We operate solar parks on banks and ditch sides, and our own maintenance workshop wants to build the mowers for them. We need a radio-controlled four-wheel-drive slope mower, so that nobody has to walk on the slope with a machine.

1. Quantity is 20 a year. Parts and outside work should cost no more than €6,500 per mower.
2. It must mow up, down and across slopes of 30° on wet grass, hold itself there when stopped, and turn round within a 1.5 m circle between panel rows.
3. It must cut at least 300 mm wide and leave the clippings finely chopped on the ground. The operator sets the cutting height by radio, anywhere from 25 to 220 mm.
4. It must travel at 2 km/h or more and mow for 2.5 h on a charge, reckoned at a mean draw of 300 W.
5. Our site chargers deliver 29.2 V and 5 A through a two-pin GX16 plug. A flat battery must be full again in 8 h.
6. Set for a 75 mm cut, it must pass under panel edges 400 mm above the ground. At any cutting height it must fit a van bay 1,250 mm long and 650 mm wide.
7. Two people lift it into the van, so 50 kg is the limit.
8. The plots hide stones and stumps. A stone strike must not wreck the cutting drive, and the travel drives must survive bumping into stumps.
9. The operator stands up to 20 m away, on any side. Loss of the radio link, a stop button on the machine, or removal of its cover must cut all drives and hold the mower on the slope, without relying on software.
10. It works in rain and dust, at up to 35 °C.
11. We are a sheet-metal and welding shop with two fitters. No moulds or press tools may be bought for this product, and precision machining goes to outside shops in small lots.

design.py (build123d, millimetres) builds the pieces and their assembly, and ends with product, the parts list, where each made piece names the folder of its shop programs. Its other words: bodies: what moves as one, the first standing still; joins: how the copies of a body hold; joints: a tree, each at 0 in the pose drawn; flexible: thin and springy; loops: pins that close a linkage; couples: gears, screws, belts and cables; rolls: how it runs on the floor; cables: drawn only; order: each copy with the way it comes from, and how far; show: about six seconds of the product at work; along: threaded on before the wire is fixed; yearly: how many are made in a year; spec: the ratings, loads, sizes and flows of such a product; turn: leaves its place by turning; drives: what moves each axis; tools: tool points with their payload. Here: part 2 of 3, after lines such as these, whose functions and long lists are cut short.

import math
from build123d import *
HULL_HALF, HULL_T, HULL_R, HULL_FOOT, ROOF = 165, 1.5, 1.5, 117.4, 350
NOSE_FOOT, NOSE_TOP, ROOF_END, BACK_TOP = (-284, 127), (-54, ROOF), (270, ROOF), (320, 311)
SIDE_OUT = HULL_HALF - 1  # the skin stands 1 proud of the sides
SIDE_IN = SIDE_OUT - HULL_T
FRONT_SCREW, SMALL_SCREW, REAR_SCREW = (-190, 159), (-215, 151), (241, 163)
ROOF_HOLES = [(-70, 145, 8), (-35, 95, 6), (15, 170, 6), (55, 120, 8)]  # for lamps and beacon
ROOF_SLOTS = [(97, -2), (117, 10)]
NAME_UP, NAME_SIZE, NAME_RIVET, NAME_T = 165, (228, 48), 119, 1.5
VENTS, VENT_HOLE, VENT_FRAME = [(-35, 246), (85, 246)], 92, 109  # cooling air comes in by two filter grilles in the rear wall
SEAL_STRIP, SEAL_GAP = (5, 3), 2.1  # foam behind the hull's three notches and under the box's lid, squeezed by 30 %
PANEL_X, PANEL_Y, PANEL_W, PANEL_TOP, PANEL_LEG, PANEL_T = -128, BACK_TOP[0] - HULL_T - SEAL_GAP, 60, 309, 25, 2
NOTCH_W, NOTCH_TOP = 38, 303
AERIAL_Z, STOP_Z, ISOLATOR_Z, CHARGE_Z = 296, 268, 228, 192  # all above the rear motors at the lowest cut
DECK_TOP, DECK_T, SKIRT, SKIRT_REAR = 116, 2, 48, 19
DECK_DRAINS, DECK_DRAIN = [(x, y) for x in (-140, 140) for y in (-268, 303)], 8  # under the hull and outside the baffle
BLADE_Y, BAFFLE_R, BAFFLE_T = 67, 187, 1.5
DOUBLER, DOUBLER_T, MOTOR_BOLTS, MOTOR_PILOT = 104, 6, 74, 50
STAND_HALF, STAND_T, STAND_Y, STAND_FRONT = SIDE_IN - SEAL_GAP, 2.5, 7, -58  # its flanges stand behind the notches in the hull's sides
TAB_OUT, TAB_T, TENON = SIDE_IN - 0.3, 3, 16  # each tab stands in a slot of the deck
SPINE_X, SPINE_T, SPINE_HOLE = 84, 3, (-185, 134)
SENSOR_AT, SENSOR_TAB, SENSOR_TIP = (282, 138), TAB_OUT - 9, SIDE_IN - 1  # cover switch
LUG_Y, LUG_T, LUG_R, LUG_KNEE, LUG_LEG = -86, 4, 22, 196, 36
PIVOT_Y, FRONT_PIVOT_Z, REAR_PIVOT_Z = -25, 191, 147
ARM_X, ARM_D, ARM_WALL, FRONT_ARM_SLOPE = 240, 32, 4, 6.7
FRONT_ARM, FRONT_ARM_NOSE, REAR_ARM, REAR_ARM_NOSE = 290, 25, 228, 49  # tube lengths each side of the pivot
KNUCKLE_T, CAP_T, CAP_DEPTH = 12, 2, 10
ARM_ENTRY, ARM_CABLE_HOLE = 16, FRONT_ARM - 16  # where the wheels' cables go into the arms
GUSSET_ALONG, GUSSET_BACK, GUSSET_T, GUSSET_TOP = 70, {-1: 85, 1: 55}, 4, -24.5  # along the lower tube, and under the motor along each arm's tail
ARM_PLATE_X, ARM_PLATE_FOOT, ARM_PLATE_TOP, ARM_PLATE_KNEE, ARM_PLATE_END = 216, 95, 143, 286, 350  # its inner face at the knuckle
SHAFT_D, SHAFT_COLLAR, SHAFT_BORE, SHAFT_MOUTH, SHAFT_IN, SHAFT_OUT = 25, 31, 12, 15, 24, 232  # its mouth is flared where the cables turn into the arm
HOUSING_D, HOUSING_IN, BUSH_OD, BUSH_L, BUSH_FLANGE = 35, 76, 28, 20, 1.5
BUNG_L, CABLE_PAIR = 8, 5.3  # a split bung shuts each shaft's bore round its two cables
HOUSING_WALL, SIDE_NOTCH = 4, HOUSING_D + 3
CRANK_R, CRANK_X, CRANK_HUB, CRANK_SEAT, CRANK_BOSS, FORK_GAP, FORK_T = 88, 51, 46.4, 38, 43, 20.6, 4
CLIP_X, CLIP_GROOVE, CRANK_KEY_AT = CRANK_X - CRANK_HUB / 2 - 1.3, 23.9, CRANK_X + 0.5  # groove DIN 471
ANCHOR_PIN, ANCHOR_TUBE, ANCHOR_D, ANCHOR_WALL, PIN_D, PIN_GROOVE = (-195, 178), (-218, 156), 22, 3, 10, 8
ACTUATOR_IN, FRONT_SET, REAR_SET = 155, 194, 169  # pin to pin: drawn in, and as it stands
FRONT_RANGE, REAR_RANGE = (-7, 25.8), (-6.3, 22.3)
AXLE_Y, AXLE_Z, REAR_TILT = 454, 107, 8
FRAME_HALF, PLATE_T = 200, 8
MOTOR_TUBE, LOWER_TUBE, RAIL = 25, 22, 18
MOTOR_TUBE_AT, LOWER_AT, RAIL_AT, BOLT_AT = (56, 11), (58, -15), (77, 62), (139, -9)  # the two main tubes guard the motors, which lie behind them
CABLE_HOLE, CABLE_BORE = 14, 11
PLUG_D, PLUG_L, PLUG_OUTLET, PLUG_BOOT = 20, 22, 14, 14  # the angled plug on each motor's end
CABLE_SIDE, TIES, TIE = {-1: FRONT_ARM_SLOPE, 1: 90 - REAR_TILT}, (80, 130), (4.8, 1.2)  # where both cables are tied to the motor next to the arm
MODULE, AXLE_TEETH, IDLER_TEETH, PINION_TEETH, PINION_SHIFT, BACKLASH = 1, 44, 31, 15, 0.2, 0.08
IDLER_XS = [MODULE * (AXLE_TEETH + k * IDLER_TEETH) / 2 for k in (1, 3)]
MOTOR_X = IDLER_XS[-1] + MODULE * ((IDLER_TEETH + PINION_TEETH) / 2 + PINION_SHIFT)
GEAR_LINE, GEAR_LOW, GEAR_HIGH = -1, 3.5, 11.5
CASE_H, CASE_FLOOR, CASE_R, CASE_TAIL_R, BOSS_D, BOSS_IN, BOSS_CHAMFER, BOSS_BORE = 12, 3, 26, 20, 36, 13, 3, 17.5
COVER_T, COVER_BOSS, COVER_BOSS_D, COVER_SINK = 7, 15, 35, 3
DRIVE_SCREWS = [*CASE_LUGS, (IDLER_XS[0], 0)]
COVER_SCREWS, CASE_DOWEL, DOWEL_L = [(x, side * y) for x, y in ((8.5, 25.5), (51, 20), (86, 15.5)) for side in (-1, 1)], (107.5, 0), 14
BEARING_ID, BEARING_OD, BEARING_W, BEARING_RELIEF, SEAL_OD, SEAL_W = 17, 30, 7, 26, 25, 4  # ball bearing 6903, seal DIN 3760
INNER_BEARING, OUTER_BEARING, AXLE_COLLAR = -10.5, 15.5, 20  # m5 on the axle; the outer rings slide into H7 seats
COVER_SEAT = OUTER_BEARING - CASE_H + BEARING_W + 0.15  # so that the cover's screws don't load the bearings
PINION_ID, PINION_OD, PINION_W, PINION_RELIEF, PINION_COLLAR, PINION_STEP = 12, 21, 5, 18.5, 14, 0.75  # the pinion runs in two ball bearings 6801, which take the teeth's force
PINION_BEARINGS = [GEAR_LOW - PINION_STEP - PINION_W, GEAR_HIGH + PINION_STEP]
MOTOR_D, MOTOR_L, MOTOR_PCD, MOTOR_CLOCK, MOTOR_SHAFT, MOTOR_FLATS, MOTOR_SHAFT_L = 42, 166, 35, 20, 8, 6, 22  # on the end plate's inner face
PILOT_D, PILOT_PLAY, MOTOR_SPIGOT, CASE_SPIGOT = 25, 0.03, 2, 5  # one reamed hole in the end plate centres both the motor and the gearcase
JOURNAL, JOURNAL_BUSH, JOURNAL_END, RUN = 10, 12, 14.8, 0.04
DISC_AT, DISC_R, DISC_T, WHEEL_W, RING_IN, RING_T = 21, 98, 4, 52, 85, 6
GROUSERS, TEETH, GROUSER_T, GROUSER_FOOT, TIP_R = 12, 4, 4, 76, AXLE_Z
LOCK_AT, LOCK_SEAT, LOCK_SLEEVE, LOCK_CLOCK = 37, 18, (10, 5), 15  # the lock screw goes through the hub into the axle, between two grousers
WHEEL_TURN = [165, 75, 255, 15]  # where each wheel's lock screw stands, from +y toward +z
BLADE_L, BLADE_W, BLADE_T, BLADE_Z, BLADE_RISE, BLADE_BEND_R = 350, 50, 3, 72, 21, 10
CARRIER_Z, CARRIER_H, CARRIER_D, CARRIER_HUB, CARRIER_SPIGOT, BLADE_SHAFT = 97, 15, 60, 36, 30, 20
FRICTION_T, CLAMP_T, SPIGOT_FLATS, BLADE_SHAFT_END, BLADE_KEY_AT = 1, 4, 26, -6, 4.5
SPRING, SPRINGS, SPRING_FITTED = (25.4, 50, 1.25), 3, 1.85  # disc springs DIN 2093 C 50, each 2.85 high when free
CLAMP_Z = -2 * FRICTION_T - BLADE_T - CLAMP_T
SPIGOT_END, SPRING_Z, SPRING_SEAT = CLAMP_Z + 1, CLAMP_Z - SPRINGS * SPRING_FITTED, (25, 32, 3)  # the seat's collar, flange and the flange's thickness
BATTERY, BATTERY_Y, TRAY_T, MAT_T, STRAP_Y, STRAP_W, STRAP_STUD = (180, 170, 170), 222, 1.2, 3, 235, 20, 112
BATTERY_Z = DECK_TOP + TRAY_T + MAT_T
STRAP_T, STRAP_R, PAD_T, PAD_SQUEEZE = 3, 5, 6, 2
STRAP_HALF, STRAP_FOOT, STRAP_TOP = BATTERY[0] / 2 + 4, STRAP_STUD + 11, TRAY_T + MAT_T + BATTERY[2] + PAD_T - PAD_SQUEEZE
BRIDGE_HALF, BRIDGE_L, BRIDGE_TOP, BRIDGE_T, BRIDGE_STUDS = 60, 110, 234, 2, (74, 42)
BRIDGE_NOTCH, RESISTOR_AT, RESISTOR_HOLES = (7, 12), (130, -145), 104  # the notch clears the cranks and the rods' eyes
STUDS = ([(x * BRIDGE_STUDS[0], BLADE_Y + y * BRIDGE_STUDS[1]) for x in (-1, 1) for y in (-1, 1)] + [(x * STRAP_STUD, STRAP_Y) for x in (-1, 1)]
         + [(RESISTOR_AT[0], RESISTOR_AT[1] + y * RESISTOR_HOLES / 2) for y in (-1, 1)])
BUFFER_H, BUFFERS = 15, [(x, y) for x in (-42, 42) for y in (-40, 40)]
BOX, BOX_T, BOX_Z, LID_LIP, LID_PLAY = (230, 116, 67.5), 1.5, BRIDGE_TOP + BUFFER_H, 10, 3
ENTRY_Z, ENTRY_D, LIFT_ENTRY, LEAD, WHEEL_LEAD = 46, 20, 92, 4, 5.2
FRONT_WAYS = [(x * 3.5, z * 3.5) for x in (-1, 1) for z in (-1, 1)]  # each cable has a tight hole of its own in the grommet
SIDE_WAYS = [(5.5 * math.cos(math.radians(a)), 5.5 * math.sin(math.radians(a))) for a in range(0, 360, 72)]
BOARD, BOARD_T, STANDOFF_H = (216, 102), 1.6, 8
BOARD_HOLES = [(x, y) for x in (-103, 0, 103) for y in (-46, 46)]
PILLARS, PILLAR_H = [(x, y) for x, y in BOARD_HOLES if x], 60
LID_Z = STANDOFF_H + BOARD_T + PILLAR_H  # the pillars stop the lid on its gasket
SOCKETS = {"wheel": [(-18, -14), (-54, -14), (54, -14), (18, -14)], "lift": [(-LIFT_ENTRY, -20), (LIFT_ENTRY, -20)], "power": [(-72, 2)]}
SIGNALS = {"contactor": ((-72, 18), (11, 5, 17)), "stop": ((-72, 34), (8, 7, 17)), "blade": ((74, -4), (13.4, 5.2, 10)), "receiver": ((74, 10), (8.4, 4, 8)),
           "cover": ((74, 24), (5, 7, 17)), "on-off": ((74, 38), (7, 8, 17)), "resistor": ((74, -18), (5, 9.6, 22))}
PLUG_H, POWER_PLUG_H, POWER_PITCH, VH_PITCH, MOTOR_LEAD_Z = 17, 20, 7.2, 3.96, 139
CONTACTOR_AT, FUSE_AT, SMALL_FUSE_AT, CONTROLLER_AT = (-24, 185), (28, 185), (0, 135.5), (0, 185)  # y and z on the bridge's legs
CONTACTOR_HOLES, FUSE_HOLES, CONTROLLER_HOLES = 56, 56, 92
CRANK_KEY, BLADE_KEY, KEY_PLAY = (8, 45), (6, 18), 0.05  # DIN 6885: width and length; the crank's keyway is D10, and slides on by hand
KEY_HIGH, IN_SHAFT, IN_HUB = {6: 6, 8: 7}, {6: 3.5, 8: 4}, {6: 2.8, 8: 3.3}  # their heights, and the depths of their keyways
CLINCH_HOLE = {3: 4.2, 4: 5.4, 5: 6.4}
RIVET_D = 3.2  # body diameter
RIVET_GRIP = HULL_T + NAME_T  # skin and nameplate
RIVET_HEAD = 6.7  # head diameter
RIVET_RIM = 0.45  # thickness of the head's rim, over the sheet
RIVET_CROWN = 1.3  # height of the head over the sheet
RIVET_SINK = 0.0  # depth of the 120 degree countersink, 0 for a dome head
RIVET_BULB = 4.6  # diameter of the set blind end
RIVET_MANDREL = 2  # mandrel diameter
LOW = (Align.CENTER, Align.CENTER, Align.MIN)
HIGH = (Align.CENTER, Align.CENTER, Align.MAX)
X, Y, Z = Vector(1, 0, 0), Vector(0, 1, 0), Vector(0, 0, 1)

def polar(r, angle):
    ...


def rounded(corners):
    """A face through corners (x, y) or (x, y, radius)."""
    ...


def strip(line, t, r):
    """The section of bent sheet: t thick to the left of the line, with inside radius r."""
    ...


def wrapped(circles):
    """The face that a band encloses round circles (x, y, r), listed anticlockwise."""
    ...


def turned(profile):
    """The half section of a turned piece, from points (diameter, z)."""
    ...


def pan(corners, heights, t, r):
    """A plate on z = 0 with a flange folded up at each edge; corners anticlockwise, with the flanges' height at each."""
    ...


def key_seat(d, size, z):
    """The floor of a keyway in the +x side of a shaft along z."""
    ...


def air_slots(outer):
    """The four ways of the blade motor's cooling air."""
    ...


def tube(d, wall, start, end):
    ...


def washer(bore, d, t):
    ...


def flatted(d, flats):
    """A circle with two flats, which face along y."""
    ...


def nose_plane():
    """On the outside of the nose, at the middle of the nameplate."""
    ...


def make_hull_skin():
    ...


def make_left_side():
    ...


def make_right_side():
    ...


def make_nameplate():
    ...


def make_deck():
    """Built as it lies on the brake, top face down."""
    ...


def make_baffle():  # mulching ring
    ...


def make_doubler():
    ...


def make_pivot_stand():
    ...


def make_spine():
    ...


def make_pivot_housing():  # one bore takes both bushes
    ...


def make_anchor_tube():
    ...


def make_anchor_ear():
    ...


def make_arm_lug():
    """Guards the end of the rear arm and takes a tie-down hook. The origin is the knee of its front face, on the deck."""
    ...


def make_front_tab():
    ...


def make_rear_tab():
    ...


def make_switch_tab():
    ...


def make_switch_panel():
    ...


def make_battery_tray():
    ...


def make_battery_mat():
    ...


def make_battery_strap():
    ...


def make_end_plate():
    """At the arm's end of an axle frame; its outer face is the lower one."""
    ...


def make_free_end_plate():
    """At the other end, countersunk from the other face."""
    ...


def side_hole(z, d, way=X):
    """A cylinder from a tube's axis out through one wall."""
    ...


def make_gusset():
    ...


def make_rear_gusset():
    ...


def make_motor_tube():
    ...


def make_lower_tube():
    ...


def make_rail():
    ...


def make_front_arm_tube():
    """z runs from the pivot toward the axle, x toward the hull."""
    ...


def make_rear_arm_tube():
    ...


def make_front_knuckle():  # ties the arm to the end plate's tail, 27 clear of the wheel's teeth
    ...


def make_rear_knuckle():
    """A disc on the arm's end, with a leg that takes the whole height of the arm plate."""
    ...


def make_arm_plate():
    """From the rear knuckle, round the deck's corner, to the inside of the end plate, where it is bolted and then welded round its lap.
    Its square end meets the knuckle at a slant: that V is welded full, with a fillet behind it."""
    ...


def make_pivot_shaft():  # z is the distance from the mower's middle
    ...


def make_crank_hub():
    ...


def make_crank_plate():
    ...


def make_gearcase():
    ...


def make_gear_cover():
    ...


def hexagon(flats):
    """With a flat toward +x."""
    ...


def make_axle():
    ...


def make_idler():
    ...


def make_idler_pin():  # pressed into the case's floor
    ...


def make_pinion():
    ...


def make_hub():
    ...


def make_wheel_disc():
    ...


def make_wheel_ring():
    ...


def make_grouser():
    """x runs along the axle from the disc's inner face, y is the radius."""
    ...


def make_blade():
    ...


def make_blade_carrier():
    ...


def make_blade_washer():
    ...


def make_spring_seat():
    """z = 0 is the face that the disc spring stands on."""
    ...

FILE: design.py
# ---- Electrics

def make_bridge():
    x, foot, top = BRIDGE_HALF - BRIDGE_T, BRIDGE_STUDS[0] + 11, BRIDGE_TOP - BRIDGE_T
    with BuildPart() as part:
        with BuildSketch(Plane.XZ):
            add(strip([(-foot, DECK_TOP), (-x, DECK_TOP), (-x, top), (x, top), (x, DECK_TOP), (foot, DECK_TOP)], BRIDGE_T, BRIDGE_T))
        extrude(amount=BRIDGE_L / 2, both=True)
        with Locations((0, -BRIDGE_L / 2, BRIDGE_TOP)):
            Box(3 * BRIDGE_HALF, 2 * BRIDGE_NOTCH[0], 2 * BRIDGE_NOTCH[1], mode=Mode.SUBTRACT)
        with GridLocations(2 * BRIDGE_STUDS[0], 2 * BRIDGE_STUDS[1], 2, 2):
            Hole(4, 500)
        with Locations(*[(x, y, BRIDGE_TOP) for x, y in BUFFERS]):
            Hole(CLINCH_HOLE[4] / 2, 5)
        with Locations((0, 0, BRIDGE_TOP)):
            Hole(25, 5)  # lets the motor's warm air rise
        with Locations(Location((BRIDGE_HALF, 0, MOTOR_LEAD_Z), (0, 90, 0))):
            Cylinder(CABLE_HOLE / 2, 10, mode=Mode.SUBTRACT)
        for side, y, z in leg_holes():
            with Locations(Location((side * BRIDGE_HALF, y, z), (0, 90, 0))):
                Cylinder(CLINCH_HOLE[4] / 2, 10, mode=Mode.SUBTRACT)
    return part.part


def leg_holes():
    """Side, y and z of the screws of the contactor, the two fuse holders and the blade controller."""
    return ([(-1, CONTACTOR_AT[0], CONTACTOR_AT[1] + k * CONTACTOR_HOLES / 2) for k in (-1, 1)] + [(-1, FUSE_AT[0], FUSE_AT[1] + k * FUSE_HOLES / 2) for k in (-1, 1)]
            + [(-1, SMALL_FUSE_AT[0] + k * FUSE_HOLES / 2, SMALL_FUSE_AT[1]) for k in (-1, 1)] + [(1, CONTROLLER_AT[0] + k * CONTROLLER_HOLES / 2, CONTROLLER_AT[1]) for k in (-1, 1)])


def box_entries():
    """Where the cable grommets sit on the outside of the control box."""
    return ([Plane((x, -BOX[1] / 2, ENTRY_Z), x_dir=X, z_dir=-Y) for x in (0, -LIFT_ENTRY, LIFT_ENTRY)]
            + [Plane((side * BOX[0] / 2, 0, ENTRY_Z), x_dir=Y, z_dir=X * side) for side in (-1, 1)])


def make_control_box():
    """Its four corners are welded shut."""
    x, y = BOX[0] / 2, BOX[1] / 2
    with BuildPart() as part:
        add(pan([(x, -y), (x, y), (-x, y), (-x, -y)], [BOX[2]] * 4, BOX_T, BOX_T))
        with Locations(*BUFFERS):
            Hole(2.25, 5)
        with Locations(*BOARD_HOLES):
            Hole(CLINCH_HOLE[3] / 2, 5)
        with Locations(*box_entries()):
            Hole(ENTRY_D / 2, 3)
    return part.part


def make_box_lid():
    """Built as it lies on the brake, top face down."""
    x, y = BOX[0] / 2 + LID_PLAY + BOX_T, BOX[1] / 2 + LID_PLAY + BOX_T
    with BuildPart() as part:
        add(pan([(x, -y), (x, y), (-x, y), (-x, -y)], [LID_LIP] * 4, BOX_T, BOX_T))
        with Locations(*PILLARS):
            Hole(1.7, 5)
    return part.part


def make_control_board():
    with BuildPart() as part:
        Box(*BOARD, BOARD_T, align=LOW)
        with Locations(*BOARD_HOLES):
            Hole(1.6)
        with Locations(*SOCKETS["power"]), GridLocations(POWER_PITCH, 0, 2, 1):
            Hole(2.25)  # pins of the XT60 socket
        with Locations(SIGNALS["on-off"][0]), GridLocations(VH_PITCH, 0, 2, 1):
            Hole(0.85)  # pins of the JST VH socket
    return part.part


# ---- Bought units

def make_wheel_motor():
    """z = 0 is the face that lies on the end plate. From there: gearhead, motor, the cover of brake and encoder, and the socket."""
    d, spigot = MOTOR_D, PILOT_D - PILOT_PLAY
    seams = [p for z in (-128, -48) for p in ((d, z - 0.5), (d - 1, z), (d, z + 0.5))]
    with BuildPart() as part:
        revolve(turned([(0, -MOTOR_L - 8), (16, -MOTOR_L - 8), (16, -MOTOR_L), (d - 4, -MOTOR_L), (d, 2 - MOTOR_L), *seams, (d, 0), (spigot, 0), (spigot, MOTOR_SPIGOT - 0.4),
                        (spigot - 0.8, MOTOR_SPIGOT), (MOTOR_SHAFT + 0.1, MOTOR_SPIGOT), (MOTOR_SHAFT + 0.1, -12), (0, -12)]), Axis.Z)
        with PolarLocations(MOTOR_PCD / 2, 4):
            Cylinder(2, 10, align=HIGH, mode=Mode.SUBTRACT)
    return part.part


def make_wheel_motor_shaft():
    with BuildPart() as part:
        extrude(flatted(MOTOR_SHAFT, MOTOR_FLATS), amount=MOTOR_SHAFT_L)
        with Locations((0, 0, -11.9)):
            Cylinder(MOTOR_SHAFT / 2, 16, align=LOW)
    return part.part


def make_blade_motor():
    with BuildPart() as part:
        with BuildSketch():
            RectangleRounded(96, 96, 11)
            with GridLocations(MOTOR_BOLTS, MOTOR_BOLTS, 2, 2):
                Circle(3.3, mode=Mode.SUBTRACT)
        extrude(amount=8)
        revolve(turned([(0, -8), (MOTOR_PILOT - 1, -8), (MOTOR_PILOT, -7.5), (MOTOR_PILOT, 8), (88, 8), (88, 82), (85, 84), (85, 100), (83, 101), (0, 101)]), Axis.Z)
        extrude(air_slots(40), amount=101, mode=Mode.SUBTRACT)  # along the stator; the fan in them is left out
        with Locations(Location((44, 0, MOTOR_LEAD_Z - DECK_TOP - DOUBLER_T), (0, 90, 0))):
            Cylinder(7, 12)  # cable gland
        with Locations((0, 0, -8)):
            Cylinder(12.55, 30, align=LOW, mode=Mode.SUBTRACT)
    return part.part


def make_blade_motor_shaft():
    """z = 0 is the face of the carrier's flange."""
    end, top = BLADE_SHAFT_END, CARRIER_H + 31.9
    with BuildPart() as part:
        revolve(turned([(10, end), (BLADE_SHAFT - 1, end), (BLADE_SHAFT - 0.02, end + 0.5), (BLADE_SHAFT - 0.02, CARRIER_H), (25, CARRIER_H), (25, top), (0, top), (0, end + 22), (10, end + 22)]), Axis.Z)
        with BuildSketch(key_seat(BLADE_SHAFT, BLADE_KEY, BLADE_KEY_AT)):
            SlotOverall(*BLADE_KEY[::-1])
        extrude(amount=5, mode=Mode.SUBTRACT)
    return part.part


def make_actuator():
    """The rear pin lies along y at the origin, the rod points to +z, the motor lies at -x."""
    with BuildPart() as part:
        with BuildSketch(Plane.XY.offset(14)):
            with Locations((-19, 0)):
                SlotCenterToCenter(38, 44)
        extrude(amount=30)
        fillet(part.edges().group_by(Axis.Z)[0] + part.edges().group_by(Axis.Z)[-1], 2.5)
        Box(20, 20, 15, align=LOW)
        Cylinder(10, 20, rotation=(90, 0, 0))
        Cylinder(PIN_D / 2 + 0.1, 30, rotation=(90, 0, 0), mode=Mode.SUBTRACT)
        revolve(turned([(20.2, 44), (33, 44), (33, 122), (36, 122), (36, 136), (20.2, 136)]), Axis.Z)
        with Locations((-38, 0, 44)):
            Cylinder(19, 66, align=LOW)
        with Locations((-44, 0, 14)):
            Cylinder(5, 6, align=HIGH)  # cable gland
    return part.part


def make_actuator_rod():
    """The front pin lies along y at the origin."""
    with BuildPart() as part:
        revolve(turned([(0, 45 - ACTUATOR_IN), (20, 45 - ACTUATOR_IN), (20, 8), (16, 10), (0, 10)]), Axis.Z)
        Cylinder(PIN_D / 2 + 0.1, 30, rotation=(90, 0, 0), mode=Mode.SUBTRACT)
    return part.part


def make_battery():
    with BuildPart() as part:
        Box(*BATTERY, align=LOW)
        fillet(part.edges().filter_by(Axis.Z), 6)
        with Locations((-60, -62, BATTERY[2]), (60, -62, BATTERY[2]), (60, 62, BATTERY[2])):
            Cylinder(9, 10, align=LOW)  # plus, minus and the charging port
    return part.part


def flanged_unit(size, spacing, terminals, hole=4.5):
    """A case on a foot with two screw holes along x, and terminals (x, y) on top."""
    with BuildPart() as part:
        with BuildSketch():
            SlotCenterToCenter(spacing, hole + 7.5)
            with GridLocations(spacing, 0, 2, 1):
                Circle(hole / 2, mode=Mode.SUBTRACT)
        extrude(amount=3)
        with BuildSketch():
            RectangleRounded(*size[:2], 4)
        extrude(amount=size[2])
        with Locations(*[(x, y, size[2]) for x, y in terminals]):
            Cylinder(4.5, 6, align=LOW)
    return part.part


def make_contactor():
    return flanged_unit((42, 42, 40), CONTACTOR_HOLES, [(-11, -10), (11, -10), (11, 10)])


def make_fuse_holder():
    return flanged_unit((42, 22, 20), FUSE_HOLES, [(-14, 0), (14, 0)])


def make_control_fuse_holder():
    return flanged_unit((42, 28, 20), FUSE_HOLES, [(x, y) for x in (-14, 14) for y in (-7, 7)])


def make_brake_resistor():
    return flanged_unit((84, 30, 26), RESISTOR_HOLES, [(30, 0)], 7)


def make_motor_plug():
    """z = 0 is the motor's end; the cable leaves along x."""
    with BuildPart() as part:
        revolve(turned([(16, 0), (PLUG_D, 0), (PLUG_D, 8), (PLUG_D - 3, 8), (PLUG_D - 3, PLUG_L - 2), (PLUG_D - 7, PLUG_L), (0, PLUG_L), (0, 8.5), (16, 8.5)]), Axis.Z)
        with BuildSketch(Plane.YZ):
            with Locations((0, PLUG_OUTLET)):
                Circle(4.5)
        extrude(amount=PLUG_BOOT)
    return part.part


def cable_places():
    """The radius at which two cables lie on a motor, and the angle of each from their middle."""
    r = (MOTOR_D + WHEEL_LEAD) / 2 + 0.1
    return r, math.degrees(math.asin(CABLE_PAIR / 2 / r))


def make_cable_tie():
    """Round a motor and two cables, which lie toward +x."""
    width, t = TIE
    r, half = cable_places()
    loop = lambda more: wrapped([(0, 0, MOTOR_D / 2 + more), *((*tuple(polar(r, a))[:2], WHEEL_LEAD / 2 + more) for a in (-half, half))])
    with BuildPart() as part:
        with BuildSketch():
            add(loop(t))
            with PolarLocations(MOTOR_D / 2 + 2.5, 1, -60):
                Rectangle(4.5, 6)  # its head
            add(loop(0), mode=Mode.SUBTRACT)
        extrude(amount=width / 2, both=True)
    return part.part


def make_blade_controller():
    return flanged_unit((78, 60, 28), CONTROLLER_HOLES, [(28, -18), (28, 0), (-28, 0), (-28, 18)])


def make_receiver():
    with BuildPart() as part:
        Box(40, 24, 12, align=LOW)
        fillet(part.edges().filter_by(Axis.Z), 3)
    return part.part


def make_aerial():
    """z = 0 is the panel's outer face; the stub stands up along -y."""
    elbow, length = 24, 48
    with BuildPart() as part:
        revolve(turned([(0, -10), (6.35, -10), (6.35, 0), (10, 0), (10, elbow + 4), (8, elbow + 5), (0, elbow + 5)]), Axis.Z)
        with Locations(Location((0, 0, elbow), (90, 0, 0))):
            add(solid_of([(0, 0), (8, 0), (7, length - 1.5), (4, length), (0, length)]))
    return part.part


def make_nose_aerial():
    with BuildPart() as part:
        with BuildSketch():
            RectangleRounded(40, 26, 2)
        extrude(amount=-1)
        Box(6, 6, 4, align=HIGH)  # where its lead is soldered on
    return part.part


def make_vent_grille():
    """z = 0 is the hull's outer face and y points down. The filter mat behind the louvres is left out"""
    spigot, deep, barb = VENT_HOLE - 0.2, 14, VENT_HOLE / 2 + 0.6
    with BuildPart() as part:
        with BuildSketch():
            RectangleRounded(VENT_FRAME, VENT_FRAME, 5)
        extrude(amount=2)
        with BuildSketch(Plane.XY.offset(-HULL_T - 2)):
            RectangleRounded(spigot, spigot, 2)
        extrude(amount=HULL_T + 2 + deep)
        Box(spigot - 3, spigot - 3, 3 * deep, mode=Mode.SUBTRACT)
        with BuildSketch(Plane.YZ):
            with Locations((0, deep / 2 + 1)), GridLocations(10, 0, 8, 1):
                Rectangle(15, 1.2, rotation=45)
        extrude(amount=spigot / 2 - 1, both=True)
        with BuildSketch(Plane.XZ):
            for side in (-1, 1):
                add(rounded([(side * (spigot / 2 - 0.5), -HULL_T), (side * barb, -HULL_T), (side * (spigot / 2 - 0.5), -HULL_T - 2)]))
        extrude(amount=10, both=True)
    return part.part


def make_rocker_switch():
    with BuildPart() as part:
        Box(21, 15, 2, align=LOW)
        Box(19, 12.7, 11, align=HIGH)
        Box(7.8, 4.8, 17.1, align=HIGH)
        with BuildSketch(Plane.XZ):
            Polygon((-8.3, 2), (8.3, 2), (8.3, 5.1), (0, 3.1), (-8.3, 3.1), align=None)
        extrude(amount=5, both=True)
    return part.part


def make_stop_button():
    with BuildPart() as part:
        revolve(turned([(0, -47), (21, -47), (21, -13), (22, -13), (22, 0), (29.5, 0), (29.5, 11), (20, 11), (20, 20), (40, 20), (40, 32), (30, 39), (0, 39)]), Axis.Z)
    return part.part


def make_isolator():
    """Put in from behind the panel; z = 0 is the panel's outer face."""
    with BuildPart() as part:
        with Locations((0, 0, -PANEL_T)):
            Box(46, 46, 30, align=HIGH)
        fillet(part.edges().filter_by(Axis.Z), 8)
        revolve(turned([(0, -PANEL_T), (22, -PANEL_T), (22, 10), (14, 10), (14, 16), (0, 16)]), Axis.Z)
        with Locations((0, 0, 16)):
            Box(6, 19, 14, align=LOW)
        with Locations((-11, 0, -31), (11, 0, -31)):
            Cylinder(4.5, 8, align=HIGH)
    return part.part


def make_charge_socket():
    with BuildPart() as part:
        revolve(turned([(0, -18), (13, -18), (13, -11), (16, -11), (16, 0), (19, 0), (19, 2), (16, 2), (16, 7), (13, 7), (13, 1), (0, 1)]), Axis.Z)
    return part.part


def make_socket_cap():
    return solid_of([(15, 2), (20, 2), (20, 9), (18, 10), (0, 10), (0, 7), (15, 7)])


def make_drain_valve():
    """Lets water out and no dust in; its beak is drawn shut."""
    d = DECK_DRAIN
    return solid_of([(d - 3, 0.8), (d + 3, 0.8), (d + 3, 0), (d, 0), (d, -DECK_T), (d + 2, -DECK_T), (d - 1, -DECK_T - 2), (2, -DECK_T - 9), (0, -DECK_T - 9), (0, -DECK_T - 6), (d - 3, -DECK_T)])


def make_arm_cap():
    """z = 0 is the tube's end; three ribs grip its bore."""
    bore = ARM_D - 2 * ARM_WALL
    ribs = [p for z in (2, 5, 8) for p in ((bore - 2, z), (bore + 0.04, z), (bore + 0.04, z + 0.6), (bore - 2, z + 1.5))]
    return solid_of([(0, -CAP_T), (ARM_D - 3, -CAP_T), (ARM_D - 1, 1 - CAP_T), (ARM_D - 1, 0), (bore - 2, 0), *ribs, (bore - 2, CAP_DEPTH), (bore - 5, CAP_DEPTH), (bore - 5, 0), (0, 0)])


def make_cover_switch():
    with BuildPart() as part:
        revolve(turned([(0, -40), (7, -40), (7, -35), (12, -35), (12, 0), (0, 0)]), Axis.Z)
    return part.part


def plug(length, width, height):
    """A board socket with its latched plug in it."""
    with BuildPart() as part:
        Box(length + 1.5, width + 0.6, height / 2, align=LOW)
        Box(length, width, height, align=LOW)
        with Locations((0, width / 2 + 0.5, height / 2)):
            Box(3, 2, height * 0.6)
    return part.part


def make_strap_pad():
    with BuildPart() as part:
        Box(BATTERY[0] - 20, STRAP_W, PAD_T, align=HIGH)
    return part.part


def make_hull_gasket():
    front, back = NOSE_FOOT[0], BACK_TOP[0]
    with BuildPart() as part:
        with BuildSketch():
            with Locations((0, (front + back) / 2)):
                RectangleRounded(2 * SIDE_OUT + 7, back - front + 7, 3)
                Rectangle(2 * SIDE_IN, back - front - 3, mode=Mode.SUBTRACT)
        extrude(amount=2)  # squeezed to 1.4 under the hull's edge
    return part.part


def notch_seal(width, top):
    """Foam strip round a notch that is open below; x runs across the notch and y up from the floor."""
    with BuildPart() as part:
        with BuildSketch():
            with Locations((0, top - width / 2 - 150)):
                SlotCenterToCenter(300, width + 2 * SEAL_STRIP[0], rotation=90)
                SlotCenterToCenter(300, width, rotation=90, mode=Mode.SUBTRACT)
            with Locations((0, DECK_TOP + 2)):
                Rectangle(100, 600, align=(Align.CENTER, Align.MAX), mode=Mode.SUBTRACT)
        extrude(amount=SEAL_STRIP[1])
    return part.part


def make_lid_gasket():
    """Its middle lies on the box's rim."""
    width, t = SEAL_STRIP
    with BuildPart() as part:
        with BuildSketch():
            RectangleRounded(BOX[0] - BOX_T + width - 0.5, BOX[1] - BOX_T + width - 0.5, 3)
            Rectangle(BOX[0] - BOX_T - width - 0.5, BOX[1] - BOX_T - width - 0.5, mode=Mode.SUBTRACT)
        extrude(amount=-t)
    return part.part


# ---- Standard parts

def screw(d, length, head, socket, top, shank_from=0):
    """head: the points (diameter, z) of its outline above the shank."""
    with BuildPart() as part:
        revolve(turned([(0, -length), (0.78 * d, -length), (d, 0.11 * d - length), (d, shank_from), *head, (0, top)]), Axis.Z)
        with BuildSketch(Plane.XY.offset(top)):
            RegularPolygon(socket / 2, 6, major_radius=False)
        extrude(amount=-0.4 * d, mode=Mode.SUBTRACT)
    return part.part


def button_screw(d, length):
    head, high = {3: 5.7, 4: 7.6, 5: 9.5, 8: 14}[d], 0.55 * d
    return screw(d, length, [(head, 0), (head, 0.15 * high), (0.9 * head, 0.42 * high), (0.7 * head, 0.78 * high), (0.48 * head, high)], {3: 2, 4: 2.5, 5: 3, 8: 5}[d], high)


def cap_screw(d, length):
    head = {5: 8.5, 6: 10}[d]
    return screw(d, length, [(head, 0), (head, 0.9 * d), (0.9 * head, d)], d - 1, d)


def sunk_screw(d, length):
    return screw(d, length, [(2.24 * d, 0)], {3: 2, 4: 2.5}[d], 0, -0.62 * d)


def make_set_screw():
    return screw(6, 8, [], 3, 0)


def make_pillar():
    with BuildPart() as part:
        extrude(hexagon(5.5), amount=PILLAR_H)
        Cylinder(1.5, 6, align=HIGH)
        with Locations((0, 0, PILLAR_H)):
            Cylinder(1.5, 9, align=HIGH, mode=Mode.SUBTRACT)
    return part.part


def make_disc_spring():
    """As fitted, standing on its inner edge."""
    bore, d, t = SPRING
    return solid_of([(bore, 0), (d, SPRING_FITTED - t), (d, SPRING_FITTED), (bore, t)])


def nut(d, flats, height):
    with BuildPart() as part:
        with BuildSketch():
            RegularPolygon(flats / 2, 6, major_radius=False)
            Circle(d / 2, mode=Mode.SUBTRACT)
        extrude(amount=height)
    return part.part


def make_flange_nut():
    with BuildPart() as part:
        add(nut(6, 10, 6))
        add(washer(6, 14.2, 1.2))
    return part.part


def make_rivet_body():
    bore, back = RIVET_MANDREL / 2, -RIVET_GRIP
    with BuildPart() as body:
        with BuildSketch(Plane.XZ):
            with BuildLine():
                Polyline((RIVET_HEAD / 2, RIVET_RIM), (RIVET_HEAD / 2, 0), (RIVET_D / 2, -RIVET_SINK), (RIVET_D / 2, back))
                Spline((RIVET_D / 2, back), (RIVET_BULB / 2, back - 0.4 * RIVET_D), (0.54 * RIVET_D, back - RIVET_D), tangents=((1, 0), (-0.2, -1)))  # swollen by the mandrel
                Polyline((0.54 * RIVET_D, back - RIVET_D), (bore, back - RIVET_D), (bore, RIVET_CROWN))
                ThreePointArc((bore, RIVET_CROWN), (0.32 * RIVET_HEAD, RIVET_RIM + 0.72 * (RIVET_CROWN - RIVET_RIM)), (RIVET_HEAD / 2, RIVET_RIM))
            make_face()
        revolve(axis=Axis.Z)
    return body.part


def make_rivet_mandrel():
    top, tail = 0.3 * RIVET_CROWN, -RIVET_GRIP - RIVET_D
    with BuildPart() as mandrel:
        with Locations((0, 0, (top + tail) / 2)):
            Cylinder(RIVET_MANDREL / 2, top - tail)  # broken off inside the head
        with Locations((0, 0, tail - 0.2 * RIVET_D)):
            Cylinder(0.46 * RIVET_D, 0.4 * RIVET_D)
        fillet(mandrel.edges().group_by(Axis.Z)[0], 0.25 * RIVET_D)
    return mandrel.part


def make_blade_bolt():
    with BuildPart() as part:
        with BuildSketch():
            RegularPolygon(8, 6, major_radius=False)
        extrude(amount=6.4)
        Cylinder(5, 30, align=HIGH)
    return part.part


def clinch_nut(d):
    shank, (body, high) = CLINCH_HOLE[d], {3: (6.3, 1.5), 4: (7.9, 2), 5: (8.7, 2)}[d]
    with BuildPart() as part:
        revolve(turned([(d, -0.9), (shank, -0.9), (shank, 0), (body, 0), (body, high), (d, high)]), Axis.Z)
    return part.part


def solid_of(profile):
    """A plain round part, from points (diameter, z)."""
    with BuildPart() as part:
        revolve(turned(profile), Axis.Z)
    return part.part


def bearing_ring(seat, race, width):
    edge = seat + math.copysign(0.6, race - seat)
    return solid_of([(race, 0), (edge, 0), (seat, 0.3), (seat, width - 0.3), (edge, width), (race, width)])


def dowel(d, length):
    return solid_of([(0, 0), (0.8 * d, 0), (d, 0.1 * d), (d, length - 0.1 * d), (0.8 * d, length), (0, length)])


def key(width, length):
    with BuildPart() as part:
        with BuildSketch():
            SlotOverall(length, width)
        extrude(amount=KEY_HIGH[width])
    return part.part


def clip(groove, d, t, mouth):
    with BuildPart() as part:
        add(washer(groove, d, t))
        Box(mouth, d, 3 * t, align=(Align.CENTER, Align.MAX, Align.CENTER), mode=Mode.SUBTRACT)
    return part.part

def grommet(hole, bore, t):
    return solid_of([(bore, 2), (hole + 3, 2), (hole + 3, 0), (hole, 0), (hole, -t), (hole + 3, -t), (hole + 3, -t - 2), (bore, -t - 2)])


def box_grommet(ways, d):
    """A grommet with one tight hole for each cable."""
    with BuildPart() as part:
        add(grommet(ENTRY_D, 0, BOX_T))
        with Locations(*ways):
            Cylinder(d / 2, 20, mode=Mode.SUBTRACT)
    return part.part


def cable_pair():
    """The tight way of two wheel cables, side by side along x, to cut with."""
    with BuildPart() as part:
        with GridLocations(CABLE_PAIR, 0, 2, 1):
            Cylinder(WHEEL_LEAD / 2, 60)
        Box(CABLE_PAIR, 1, 60)
    return part.part


def make_shaft_bung():
    """z = 0 is the pivot shaft's inner end."""
    with BuildPart() as part:
        add(solid_of([(0, -2), (SHAFT_BORE + 5, -2), (SHAFT_BORE + 5, 0), (SHAFT_BORE + 0.04, 0), (SHAFT_BORE + 0.04, BUNG_L - 1), (SHAFT_BORE - 1, BUNG_L), (0, BUNG_L)]))
        add(cable_pair(), mode=Mode.SUBTRACT)
    return part.part


def make_arm_grommet():
    """As it sits in the underside of the front arm."""
    with BuildPart() as part:
        add(side_hole(0, ARM_ENTRY + 4, -Y))
        add(tube(ARM_D + 3, ARM_WALL + 3, -25, 25), mode=Mode.INTERSECT)
        add(tube(ARM_D, ARM_WALL, -25, 25) - side_hole(0, ARM_ENTRY, -Y), mode=Mode.SUBTRACT)
        add(cable_pair(), rotation=(90, 0, 0), mode=Mode.SUBTRACT)
    return part.part


def make_knuckle_grommet():
    with BuildPart() as part:
        add(grommet(ARM_ENTRY, 0, KNUCKLE_T))
        add(cable_pair(), mode=Mode.SUBTRACT)
    return part.part


# ---- Where things stand

CORNERS = [(1, -1), (-1, -1), (1, 1), (-1, 1)]  # side (+1 left) and end (-1 front) of each wheel
ENDS = {-1: "front", 1: "rear"}
PIN_GRIP = FORK_GAP + 2 * FORK_T


def place(origin, z_dir=Z, x_dir=None):
    return Location(Plane(Vector(origin), x_dir=x_dir, z_dir=z_dir))


def on_frame(end, x, u, v):
    """A point of the front (-1) or rear (+1) axle frame."""
    p = Vector(u, v).rotate(Axis.Z, REAR_TILT if end > 0 else 0)
    return Vector(x, end * (AXLE_Y - p.X), AXLE_Z + p.Y)


def frame_way(end, angle):
    return on_frame(end, 0, *tuple(polar(1, angle))[:2]) - on_frame(end, 0, 0, 0)


def drive_place(side, end):
    return place(on_frame(end, side * (FRAME_HALF + PLATE_T), 0, 0), X * side, frame_way(end, GEAR_LINE))


def axle_turn(k):
    """The angle of wheel k's lock screw from its gear line."""
    side, end = CORNERS[k]
    way, lock = frame_way(end, GEAR_LINE), Vector(0, *tuple(polar(1, WHEEL_TURN[k]))[:2])
    return math.degrees(math.atan2(way.cross(lock).X * side, way.dot(lock)))


def pivot(end, x=0):
    """A point on an arm's pivot, x from the middle toward the arm's side."""
    return Vector(end * x, PIVOT_Y, REAR_PIVOT_Z if end > 0 else FRONT_PIVOT_Z)


def arm_way(end):
    return Y if end > 0 else Vector(0, *tuple(polar(1, 180 + FRONT_ARM_SLOPE))[:2])


def arm_place(end):
    return place(pivot(end, ARM_X), arm_way(end), X * -end)


def anchor(end):
    return Vector(end * CRANK_X, *ANCHOR_PIN)


def crank_way(end):
    line, length = anchor(end) - pivot(end, CRANK_X), REAR_SET if end > 0 else FRONT_SET
    angle = math.degrees(math.acos((line.length ** 2 + CRANK_R ** 2 - length ** 2) / (2 * line.length * CRANK_R)))
    return line.normalized().rotate(Axis.X, -angle)


def crank_pin(end):
    return pivot(end, CRANK_X) + crank_way(end) * CRANK_R


def rod_way(end):
    return (crank_pin(end) - anchor(end)).normalized()


def strokes(end):
    """How far the rod has moved at the two ends of the lift's range."""
    pins = [pivot(end, CRANK_X) + crank_way(end).rotate(Axis.X, -end * angle) * CRANK_R for angle in (REAR_RANGE if end > 0 else FRONT_RANGE)]
    low, high = sorted((pin - anchor(end)).length - (REAR_SET if end > 0 else FRONT_SET) for pin in pins)
    return [math.floor(10 * low) / 10, math.ceil(10 * high) / 10]


def on_motor(end, x, r=0, angle=0):
    """A point r from the axis of a frame's two motors."""
    return on_frame(end, x, *tuple(polar(MOTOR_X, GEAR_LINE) + polar(r, angle))[:2])


def cable_angle(side, end):
    """Where a motor's cable lies, seen from the motors' axis."""
    return CABLE_SIDE[end] + side * cable_places()[1]


def gusset_place(end):
    """Both lie level, the rear one against the arm plate's lower edge."""
    centre = on_frame(end, end * FRAME_HALF, *LOWER_AT)
    drop = centre.Z - (ARM_PLATE_FOOT if end > 0 else AXLE_Z + GUSSET_TOP)
    return place(centre - Y * end * math.sqrt((LOWER_TUBE / 2) ** 2 - drop ** 2) - Z * drop, Z, X * -end)


def plate_place(side, end):
    return place(on_frame(end, side * (FRAME_HALF + PLATE_T / 2), 0, 0), X * -end, frame_way(end, 0))


def actuator_place(end, origin):
    return place(origin, rod_way(end), X.cross(rod_way(end)))


def point(location, *at):
    return (location * Pos(*at)).position


def sideways(x, y=0, z=0):
    """For a flat piece drawn in y and z."""
    return place((x, y, z), X, Y)


DRIVES = [drive_place(*corner) for corner in CORNERS]
WHEELS = [d * Rot(0, 0, axle_turn(k)) for k, d in enumerate(DRIVES)]
RIMS = [at * Rot(0, 0, LOCK_CLOCK) for at in WHEELS]
IDLERS = [d * Pos(x, 0) * Rot(0, 0, way * axle_turn(k) * AXLE_TEETH / IDLER_TEETH) for k, d in enumerate(DRIVES) for x, way in zip(IDLER_XS, (-1, 1))]
PINIONS = [d * Pos(MOTOR_X, 0) * Rot(0, 0, -axle_turn(k) * AXLE_TEETH / PINION_TEETH) for k, d in enumerate(DRIVES)]
SHAFTS = [place(pivot(end), X * end, crank_way(end)) for end in ENDS]
MOTORS = [place(on_motor(end, side * FRAME_HALF), X * side, frame_way(end, MOTOR_CLOCK)) for side, end in CORNERS]
MOTOR_PLUGS = [place(on_motor(end, side * (FRAME_HALF - MOTOR_L)), X * -side, frame_way(end, cable_angle(side, end))) for side, end in CORNERS]
PINS = [place(p - X * end * PIN_GRIP / 2, X * -end, Y) for end in ENDS for p in (anchor(end), crank_pin(end))]
SPINDLE = Pos(0, BLADE_Y, CARRIER_Z)
BOX_AT = Pos(0, BLADE_Y, BOX_Z)
BOARD_TOP = BOX_AT * Pos(0, 0, STANDOFF_H + BOARD_T)
LEG_SCREWS = [place((side * BRIDGE_HALF, BLADE_Y + y, z), X * side) for side, y, z in leg_holes()]
CONTACTOR, FUSE = (place((-BRIDGE_HALF, BLADE_Y + y, z), -X, Z) for y, z in (CONTACTOR_AT, FUSE_AT))
SMALL_FUSE = place((-BRIDGE_HALF, BLADE_Y + SMALL_FUSE_AT[0], SMALL_FUSE_AT[1]), -X, Y)
CONTROLLER = place((BRIDGE_HALF, BLADE_Y + CONTROLLER_AT[0], CONTROLLER_AT[1]), X, Y)
RESISTOR = place((*RESISTOR_AT, DECK_TOP), Z, Y)
LID_TOP = RECEIVER = BOX_AT * Pos(0, 0, LID_Z + BOX_T)
AERIAL, STOP, CHARGE, ISOLATOR = (place((PANEL_X, PANEL_Y, z), Y, X) for z in (AERIAL_Z, STOP_Z, CHARGE_Z, ISOLATOR_Z))
NOSE = Location(nose_plane())
FLIP = Rot(180, 0, 0)
BEHIND_PANEL = Pos(0, 0, -PANEL_T) * FLIP

if __name__ == "__main__":
    spine, housing, ear, front_tab, rear_tab, vent_grille = make_spine(), make_pivot_housing(), make_anchor_ear(), make_front_tab(), make_rear_tab(), make_vent_grille()
    end_plate, free_end_plate = make_end_plate(), make_free_end_plate()
    motor_tube, lower_tube, rail, arm_cap, pivot_shaft = make_motor_tube(), make_lower_tube(), make_rail(), make_arm_cap(), make_pivot_shaft()
    crank_hub, crank_plate, actuator, actuator_rod, shaft_bung = make_crank_hub(), make_crank_plate(), make_actuator(), make_actuator_rod(), make_shaft_bung()
    gearcase, gear_cover, axle, idler, idler_pin, pinion = make_gearcase(), make_gear_cover(), make_axle(), make_idler(), make_idler_pin(), make_pinion()
    wheel_motor, motor_shaft, hub, disc, ring, grouser = make_wheel_motor(), make_wheel_motor_shaft(), make_hub(), make_wheel_disc(), make_wheel_ring(), make_grouser()
    inner_ring, outer_ring = bearing_ring(BEARING_ID, 21.2, BEARING_W), bearing_ring(BEARING_OD, 21.6, BEARING_W)
    small_inner_ring, small_outer_ring = bearing_ring(PINION_ID, 15.2, PINION_W), bearing_ring(PINION_OD, 15.6, PINION_W)
    seal = solid_of([(SEAL_OD, 0), (SEAL_OD, SEAL_W), (BEARING_ID + 1, SEAL_W), (BEARING_ID, 2), (BEARING_ID, 1), (BEARING_ID + 2.5, 1), (BEARING_ID + 2.5, SEAL_W - 1.2), (SEAL_OD - 2.6, SEAL_W - 1.2), (SEAL_OD - 2.6, 0)])
    idler_bush, disc_spring = washer(JOURNAL, JOURNAL_BUSH, GEAR_HIGH - GEAR_LOW), make_disc_spring()
    pivot_bush = solid_of([(SHAFT_D, BUSH_FLANGE), (HOUSING_D, BUSH_FLANGE), (HOUSING_D, 0), (BUSH_OD, 0), (BUSH_OD, 1 - BUSH_L), (BUSH_OD - 1, -BUSH_L), (SHAFT_D, -BUSH_L)])
    clevis_pin = solid_of([(0, 3), (14, 3), (16, 2), (16, 0), (PIN_D, 0), (PIN_D, -PIN_GRIP - 0.3), (PIN_GROOVE, -PIN_GRIP - 0.3), (PIN_GROOVE, -PIN_GRIP - 1.35), (PIN_D, -PIN_GRIP - 1.35),
                           (PIN_D, -32.5), (PIN_D - 1, -33), (0, -33)])
    stud = solid_of([(0, -2.5), (14, -2.5), (14, 0), (6, 0), (6, 13.4), (4.8, 14), (0, 14)])
    buffer = solid_of([(0, -10), (4, -10), (4, 0), (15, 0), (15, BUFFER_H), (4, BUFFER_H), (4, BUFFER_H - 5), (0, BUFFER_H - 5)])
    rivet, mandrel, roof_patch = make_rivet_body(), make_rivet_mandrel(), solid_of([(0, 0), (22, 0), (22, 1), (0, 1)])
    m3x6, m3x16_sunk, m4x16_sunk, m4x6, m4x8, m5x10, m5x16 = button_screw(3, 6), sunk_screw(3, 16), sunk_screw(4, 16), button_screw(4, 6), button_screw(4, 8), button_screw(5, 10), button_screw(5, 16)
    lock_screw, m6x16, set_screw, flange_nut, ring_nut = cap_screw(5, 20), cap_screw(6, 16), make_set_screw(), make_flange_nut(), nut(22, 27, 6)
    clinch4, clinch5, standoff, pillar, case_dowel = clinch_nut(4), clinch_nut(5), washer(3, 4.2, STANDOFF_H), make_pillar(), dowel(3, DOWEL_L)
    crank_key, circlip, e_clip, lock_sleeve, hull_washer = key(*CRANK_KEY), clip(CLIP_GROOVE, 29.9, 1.2, 4), clip(PIN_GROOVE, 16, 1, 6.9), washer(5.3, *LOCK_SLEEVE), washer(5.3, 10, 1)
    cable_tie, motor_plug, friction_washer = make_cable_tie(), make_motor_plug(), washer(CARRIER_SPIGOT + 0.5, CARRIER_D, FRICTION_T)
    wheel_plug, lift_plug = plug(17, 7, PLUG_H), plug(11, 7, PLUG_H)
    signal_plugs = {name: BOARD_TOP * Pos(*at) * plug(*size) for name, (at, size) in SIGNALS.items()}
    assembly = Compound(children=[
        Location((0, 0, DECK_TOP), (0, 180, 0)) * make_deck(),  # Deck-1
        Location((0, BLADE_Y, DECK_TOP - SKIRT)) * make_baffle(),  # Baffle-1
        Location((0, BLADE_Y, DECK_TOP)) * make_doubler(),  # Doubler-1
        Location() * make_pivot_stand(),  # Pivot stand-1
        *[sideways(end * (SPINE_X + SPINE_T / 2)) * spine for end in ENDS],  # Spine
        *[place(pivot(end), X * end) * housing for end in ENDS],  # Pivot housing
        sideways(0, *ANCHOR_TUBE) * make_anchor_tube(),  # Anchor tube-1
        *[sideways(end * CRANK_X + k * (FORK_GAP + FORK_T) / 2, *ANCHOR_TUBE) * ear for end in ENDS for k in (-1, 1)],  # Anchor ear
        Location((LUG_KNEE, LUG_Y, DECK_TOP)) * make_arm_lug(),  # Arm lug-1
        *[sideways(side * (TAB_OUT - TAB_T / 2)) * front_tab for side in (1, -1)],  # Front tab
        *[sideways(side * (TAB_OUT - TAB_T / 2)) * rear_tab for side in (1, -1)],  # Rear tab
        sideways(SENSOR_TAB) * make_switch_tab(),  # Switch tab-1
        Location((PANEL_X, PANEL_Y, 0)) * make_switch_panel(),  # Switch panel-1
        Location((0, BATTERY_Y, DECK_TOP)) * make_battery_tray(),  # Battery tray-1
        *[Location((x, y, DECK_TOP - DECK_T)) * stud for x, y in STUDS],  # Weld screw
        *[place((side * (TAB_OUT - TAB_T), *at), X * -side) * clinch5 for side in (1, -1) for at in (FRONT_SCREW, REAR_SCREW)],  # Hull nut
        *[place((side * (TAB_OUT - TAB_T), *SMALL_SCREW), X * -side) * clinch4 for side in (1, -1)],  # Small hull nut
        *[place(pivot(end, x), X * end * way) * pivot_bush for end in ENDS for x, way in ((HULL_HALF, 1), (HOUSING_IN, -1))],  # Pivot bush
        *[place((end * (SPINE_X + SPINE_T), *SPINE_HOLE), X * end) * grommet(CABLE_HOLE, CABLE_BORE, SPINE_T) for end in ENDS],  # Spine grommet
        *[Location((x, y, DECK_TOP)) * make_drain_valve() for x, y in DECK_DRAINS],  # Drain valve
        Location((0, 0, DECK_TOP)) * make_hull_gasket(),  # Hull gasket-1
        place((STAND_HALF, PIVOT_Y, 0), X, Y) * notch_seal(SIDE_NOTCH, REAR_PIVOT_Z + SIDE_NOTCH / 2),  # Left notch seal-1
        place((-STAND_HALF, PIVOT_Y, 0), -X, -Y) * notch_seal(SIDE_NOTCH, FRONT_PIVOT_Z + SIDE_NOTCH / 2),  # Right notch seal-1
        place((PANEL_X, PANEL_Y, 0), Y, -X) * notch_seal(NOTCH_W, NOTCH_TOP),  # Panel seal-1
        Location() * make_hull_skin(),  # Hull skin-1
        sideways(SIDE_IN) * make_left_side(),  # Left side-1
        sideways(-SIDE_OUT) * make_right_side(),  # Right side-1
        *[Location((x, y, ROOF - HULL_T - 1)) * roof_patch for x, y, *_ in ROOF_HOLES + ROOF_SLOTS],  # Roof patch
        *[place((x, BACK_TOP[0], z), Y, X) * vent_grille for x, z in VENTS],  # Vent grille
        NOSE * make_nameplate(),  # Nameplate-1
        NOSE * make_nose_aerial(),  # Nose aerial-1
        *[NOSE * Pos(x, 0, NAME_T) * rivet for x in (-NAME_RIVET, NAME_RIVET)],  # Rivet body
        *[NOSE * Pos(x, 0, NAME_T) * mandrel for x in (-NAME_RIVET, NAME_RIVET)],  # Rivet mandrel
        *[place((side * SIDE_OUT, *at), X * side) * hull_washer for side in (1, -1) for at in (FRONT_SCREW, REAR_SCREW)],  # Hull washer
        *[place((side * (SIDE_OUT + 1), *FRONT_SCREW), X * side) * cap_screw(5, 10) for side in (1, -1)],  # Front hull screw
        *[place((side * (SIDE_OUT + 1), *REAR_SCREW), X * side) * m5x10 for side in (1, -1)],  # Rear hull screw
        *[place((side * SIDE_OUT, *SMALL_SCREW), X * side) * m4x8 for side in (1, -1)],  # Small hull screw
        *[plate_place(end, end) * end_plate for end in ENDS],  # End plate
        *[plate_place(-end, end) * free_end_plate for end in ENDS],  # Free end plate
        *[place(on_frame(end, 0, *MOTOR_TUBE_AT), X, -Z) * motor_tube for end in ENDS],  # Motor tube
        *[place(on_frame(end, 0, *LOWER_AT), X, -Z) * lower_tube for end in ENDS],  # Lower tube
        *[place(on_frame(end, 0, *RAIL_AT), X, -Z) * rail for end in ENDS],  # Rail
        gusset_place(-1) * make_gusset(),  # Gusset-1
        gusset_place(1) * make_rear_gusset(),  # Rear gusset-1
        arm_place(-1) * make_front_arm_tube(),  # Front arm tube-1
        arm_place(1) * make_rear_arm_tube(),  # Rear arm tube-1
        *[arm_place(end) * Pos(0, 0, -nose) * arm_cap for end, nose in zip(ENDS, (FRONT_ARM_NOSE, REAR_ARM_NOSE))],  # Arm cap
        arm_place(-1) * Pos(0, 0, FRONT_ARM) * make_front_knuckle(),  # Front knuckle-1
        arm_place(1) * Pos(0, 0, REAR_ARM) * make_rear_knuckle(),  # Rear knuckle-1
        arm_place(-1) * Pos(0, 0, ARM_CABLE_HOLE) * make_arm_grommet(),  # Arm grommet-1
        arm_place(1) * Pos(0, 0, REAR_ARM + KNUCKLE_T) * make_knuckle_grommet(),  # Knuckle grommet-1
        Location() * make_arm_plate(),  # Arm plate-1
        place(on_frame(1, FRAME_HALF + PLATE_T, *BOLT_AT), X) * button_screw(8, 20),  # Frame bolt-1
        *[at * pivot_shaft for at in SHAFTS],  # Pivot shaft
        *[at * Location(key_seat(SHAFT_D, CRANK_KEY, CRANK_KEY_AT)) * crank_key for at in SHAFTS],  # Crank key
        *[at * Pos(0, 0, CRANK_X) * crank_hub for at in SHAFTS],  # Crank hub
        *[at * Pos(0, 0, CRANK_X + k * (FORK_GAP + FORK_T) / 2) * crank_plate for at in SHAFTS for k in (-1, 1)],  # Crank plate
        *[at * place((SHAFT_D / 2 + 11, 0, CRANK_X), X) * set_screw for at in SHAFTS],  # Crank screw
        *[at * Pos(0, 0, CLIP_X + 0.05) * circlip for at in SHAFTS],  # Circlip
        *[place(pivot(end, SHAFT_IN), X * end, arm_way(end)) * shaft_bung for end in ENDS],  # Shaft bung
        *[actuator_place(end, anchor(end)) * actuator for end in ENDS],  # Actuator
        *[actuator_place(end, crank_pin(end)) * actuator_rod for end in ENDS],  # Actuator rod
        *[at * clevis_pin for at in PINS],  # Clevis pin
        *[at * Pos(0, 0, -PIN_GRIP - 1.33) * e_clip for at in PINS],  # E-clip
        *[at * gearcase for at in DRIVES],  # Gearcase
        *[at * Pos(0, 0, CASE_H) * gear_cover for at in DRIVES],  # Gear cover
        *[at * wheel_motor for at in MOTORS],  # Wheel motor
        *[at * Pos(0, 0, -PLATE_T) * motor_shaft for at in PINIONS],  # Wheel motor shaft
        *[at * motor_plug for at in MOTOR_PLUGS],  # Motor plug
        *[place(on_motor(end, end * x), X * -end, frame_way(end, CABLE_SIDE[end])) * cable_tie for end in ENDS for x in TIES],  # Cable tie
        *[at * pinion for at in PINIONS],  # Pinion
        *[at * Pos(MOTOR_X, 0, z) * small_inner_ring for at in DRIVES for z in PINION_BEARINGS],  # Pinion bearing inner ring
        *[at * Pos(MOTOR_X, 0, z) * small_outer_ring for at in DRIVES for z in PINION_BEARINGS],  # Pinion bearing outer ring
        *[at * idler for at in IDLERS],  # Idler
        *[at * Pos(0, 0, GEAR_LOW) * idler_bush for at in IDLERS],  # Idler bush
        *[at * Pos(x, 0) * idler_pin for at in DRIVES for x in IDLER_XS],  # Idler pin
        *[at * Pos(*CASE_DOWEL, CASE_H + COVER_T - DOWEL_L) * case_dowel for at in DRIVES],  # Case dowel
        *[at * axle for at in WHEELS],  # Axle
        *[at * Pos(0, 0, z) * inner_ring for at in DRIVES for z in (INNER_BEARING, OUTER_BEARING)],  # Bearing inner ring
        *[at * Pos(0, 0, z) * outer_ring for at in DRIVES for z in (INNER_BEARING, OUTER_BEARING)],  # Bearing outer ring
        *[at * Pos(0, 0, CASE_H + COVER_SEAT) * seal for at in DRIVES],  # Axle seal
        *[at * Rot(0, 0, 90 * k) * Pos(MOTOR_PCD / 2, 0, PLATE_T - 0.12) * m4x16_sunk for at in MOTORS for k in range(4)],  # Motor screw
        *[at * Pos(x, y, CASE_H + COVER_T - 0.04) * m3x16_sunk for at in DRIVES for x, y in COVER_SCREWS],  # Cover screw
        *[at * Pos(x, y, -PLATE_T) * FLIP * m5x16 for at in DRIVES for x, y in DRIVE_SCREWS],  # Drive screw
        *[at * hub for at in WHEELS],  # Hub
        *[at * place((LOCK_SEAT, 0, LOCK_AT), X) * lock_sleeve for at in WHEELS],  # Lock sleeve
        *[at * place((LOCK_SEAT + LOCK_SLEEVE[1], 0, LOCK_AT), X) * lock_screw for at in WHEELS],  # Lock screw
        *[at * Pos(0, 0, DISC_AT) * disc for at in RIMS],  # Wheel disc
        *[at * Pos(0, 0, DISC_AT + WHEEL_W - RING_T) * ring for at in WHEELS],  # Wheel ring
        *[at * Rot(0, 0, 360 * k / GROUSERS) * place((0, 0, DISC_AT), Y, Z) * grouser for at in RIMS for k in range(GROUSERS)],  # Grouser
        Location((0, BLADE_Y, DECK_TOP + DOUBLER_T)) * make_blade_motor(),  # Blade motor-1
        *[Location((x * MOTOR_BOLTS / 2, BLADE_Y + y * MOTOR_BOLTS / 2, DECK_TOP + DOUBLER_T + 8)) * m6x16 for x in (-1, 1) for y in (-1, 1)],  # Blade motor screw
        SPINDLE * make_blade_motor_shaft(),  # Blade motor shaft-1
        SPINDLE * Location(key_seat(BLADE_SHAFT, BLADE_KEY, BLADE_KEY_AT)) * key(*BLADE_KEY),  # Blade key-1
        SPINDLE * make_blade_carrier(),  # Blade carrier-1
        *[SPINDLE * Pos(0, 0, z) * friction_washer for z in (-FRICTION_T, CLAMP_Z + CLAMP_T)],  # Friction washer
        Location((0, BLADE_Y, BLADE_Z)) * make_blade(),  # Blade-1
        SPINDLE * Pos(0, 0, CLAMP_Z) * make_blade_washer(),  # Blade washer-1
        *[SPINDLE * Pos(0, 0, SPRING_Z + (k + k % 2) * SPRING_FITTED) * Rot(180 * k, 0, 0) * disc_spring for k in range(SPRINGS)],  # Disc spring
        SPINDLE * Pos(0, 0, SPRING_Z) * make_spring_seat(),  # Spring seat-1
        SPINDLE * Pos(0, 0, SPRING_Z - SPRING_SEAT[2]) * FLIP * make_blade_bolt(),  # Blade bolt-1
        Location((0, BATTERY_Y, DECK_TOP + TRAY_T)) * make_battery_mat(),  # Battery mat-1
        Location((0, BATTERY_Y, BATTERY_Z)) * make_battery(),  # Battery-1
        Location((0, STRAP_Y, DECK_TOP + STRAP_TOP)) * make_strap_pad(),  # Strap pad-1
        Location((0, STRAP_Y, DECK_TOP)) * make_battery_strap(),  # Battery strap-1
        RESISTOR * make_brake_resistor(),  # Brake resistor-1
        *[Location((x, y, DECK_TOP + t)) * flange_nut for (x, y), t in zip(STUDS, [BRIDGE_T] * 4 + [STRAP_T] * 2 + [3] * 2)],  # Stud nut
        Location((0, BLADE_Y, 0)) * make_bridge(),  # Bridge-1
        *[at * Pos(0, 0, -BRIDGE_T) * FLIP * clinch4 for at in LEG_SCREWS + [Pos(x, BLADE_Y + y, BRIDGE_TOP) for x, y in BUFFERS]],  # Bridge nut
        place((BRIDGE_HALF, BLADE_Y, MOTOR_LEAD_Z), X) * grommet(CABLE_HOLE, CABLE_BORE, BRIDGE_T),  # Bridge grommet-1
        CONTACTOR * make_contactor(),  # Contactor-1
        FUSE * make_fuse_holder(),  # Fuse holder-1
        SMALL_FUSE * make_control_fuse_holder(),  # Control fuse holder-1
        CONTROLLER * make_blade_controller(),  # Blade controller-1
        *[at * Pos(0, 0, 3) * m4x8 for at in LEG_SCREWS],  # Unit screw
        *[Location((x, BLADE_Y + y, BRIDGE_TOP)) * buffer for x, y in BUFFERS],  # Buffer
        BOX_AT * make_control_box(),  # Control box-1
        *[BOX_AT * Pos(x, y, BOX_T) * m4x6 for x, y in BUFFERS],  # Box screw
        *[BOX_AT * Pos(x, y) * standoff for x, y in BOARD_HOLES],  # Standoff
        BOX_AT * Location(box_entries()[0]) * box_grommet(FRONT_WAYS, WHEEL_LEAD),  # Wheel grommet-1
        *[BOX_AT * Location(at) * box_grommet([(0, 0)], LEAD) for at in box_entries()[1:3]],  # Lift grommet
        *[BOX_AT * Location(at) * box_grommet(SIDE_WAYS, LEAD) for at in box_entries()[3:]],  # Box grommet
        BOX_AT * Pos(0, 0, STANDOFF_H) * make_control_board(),  # Control board-1
        *[BOARD_TOP * Pos(*at) * m3x6 for at in BOARD_HOLES if at not in PILLARS],  # Board screw
        *[BOARD_TOP * Pos(*at) * pillar for at in PILLARS],  # Pillar
        *[BOARD_TOP * Pos(x, y) * wheel_plug for x, y in SOCKETS["wheel"]],  # Wheel plug
        *[BOARD_TOP * Pos(x, y) * lift_plug for x, y in SOCKETS["lift"]],  # Lift plug
        signal_plugs["contactor"],  # Contactor plug-1
        signal_plugs["stop"],  # Stop plug-1
        signal_plugs["blade"],  # Blade plug-1
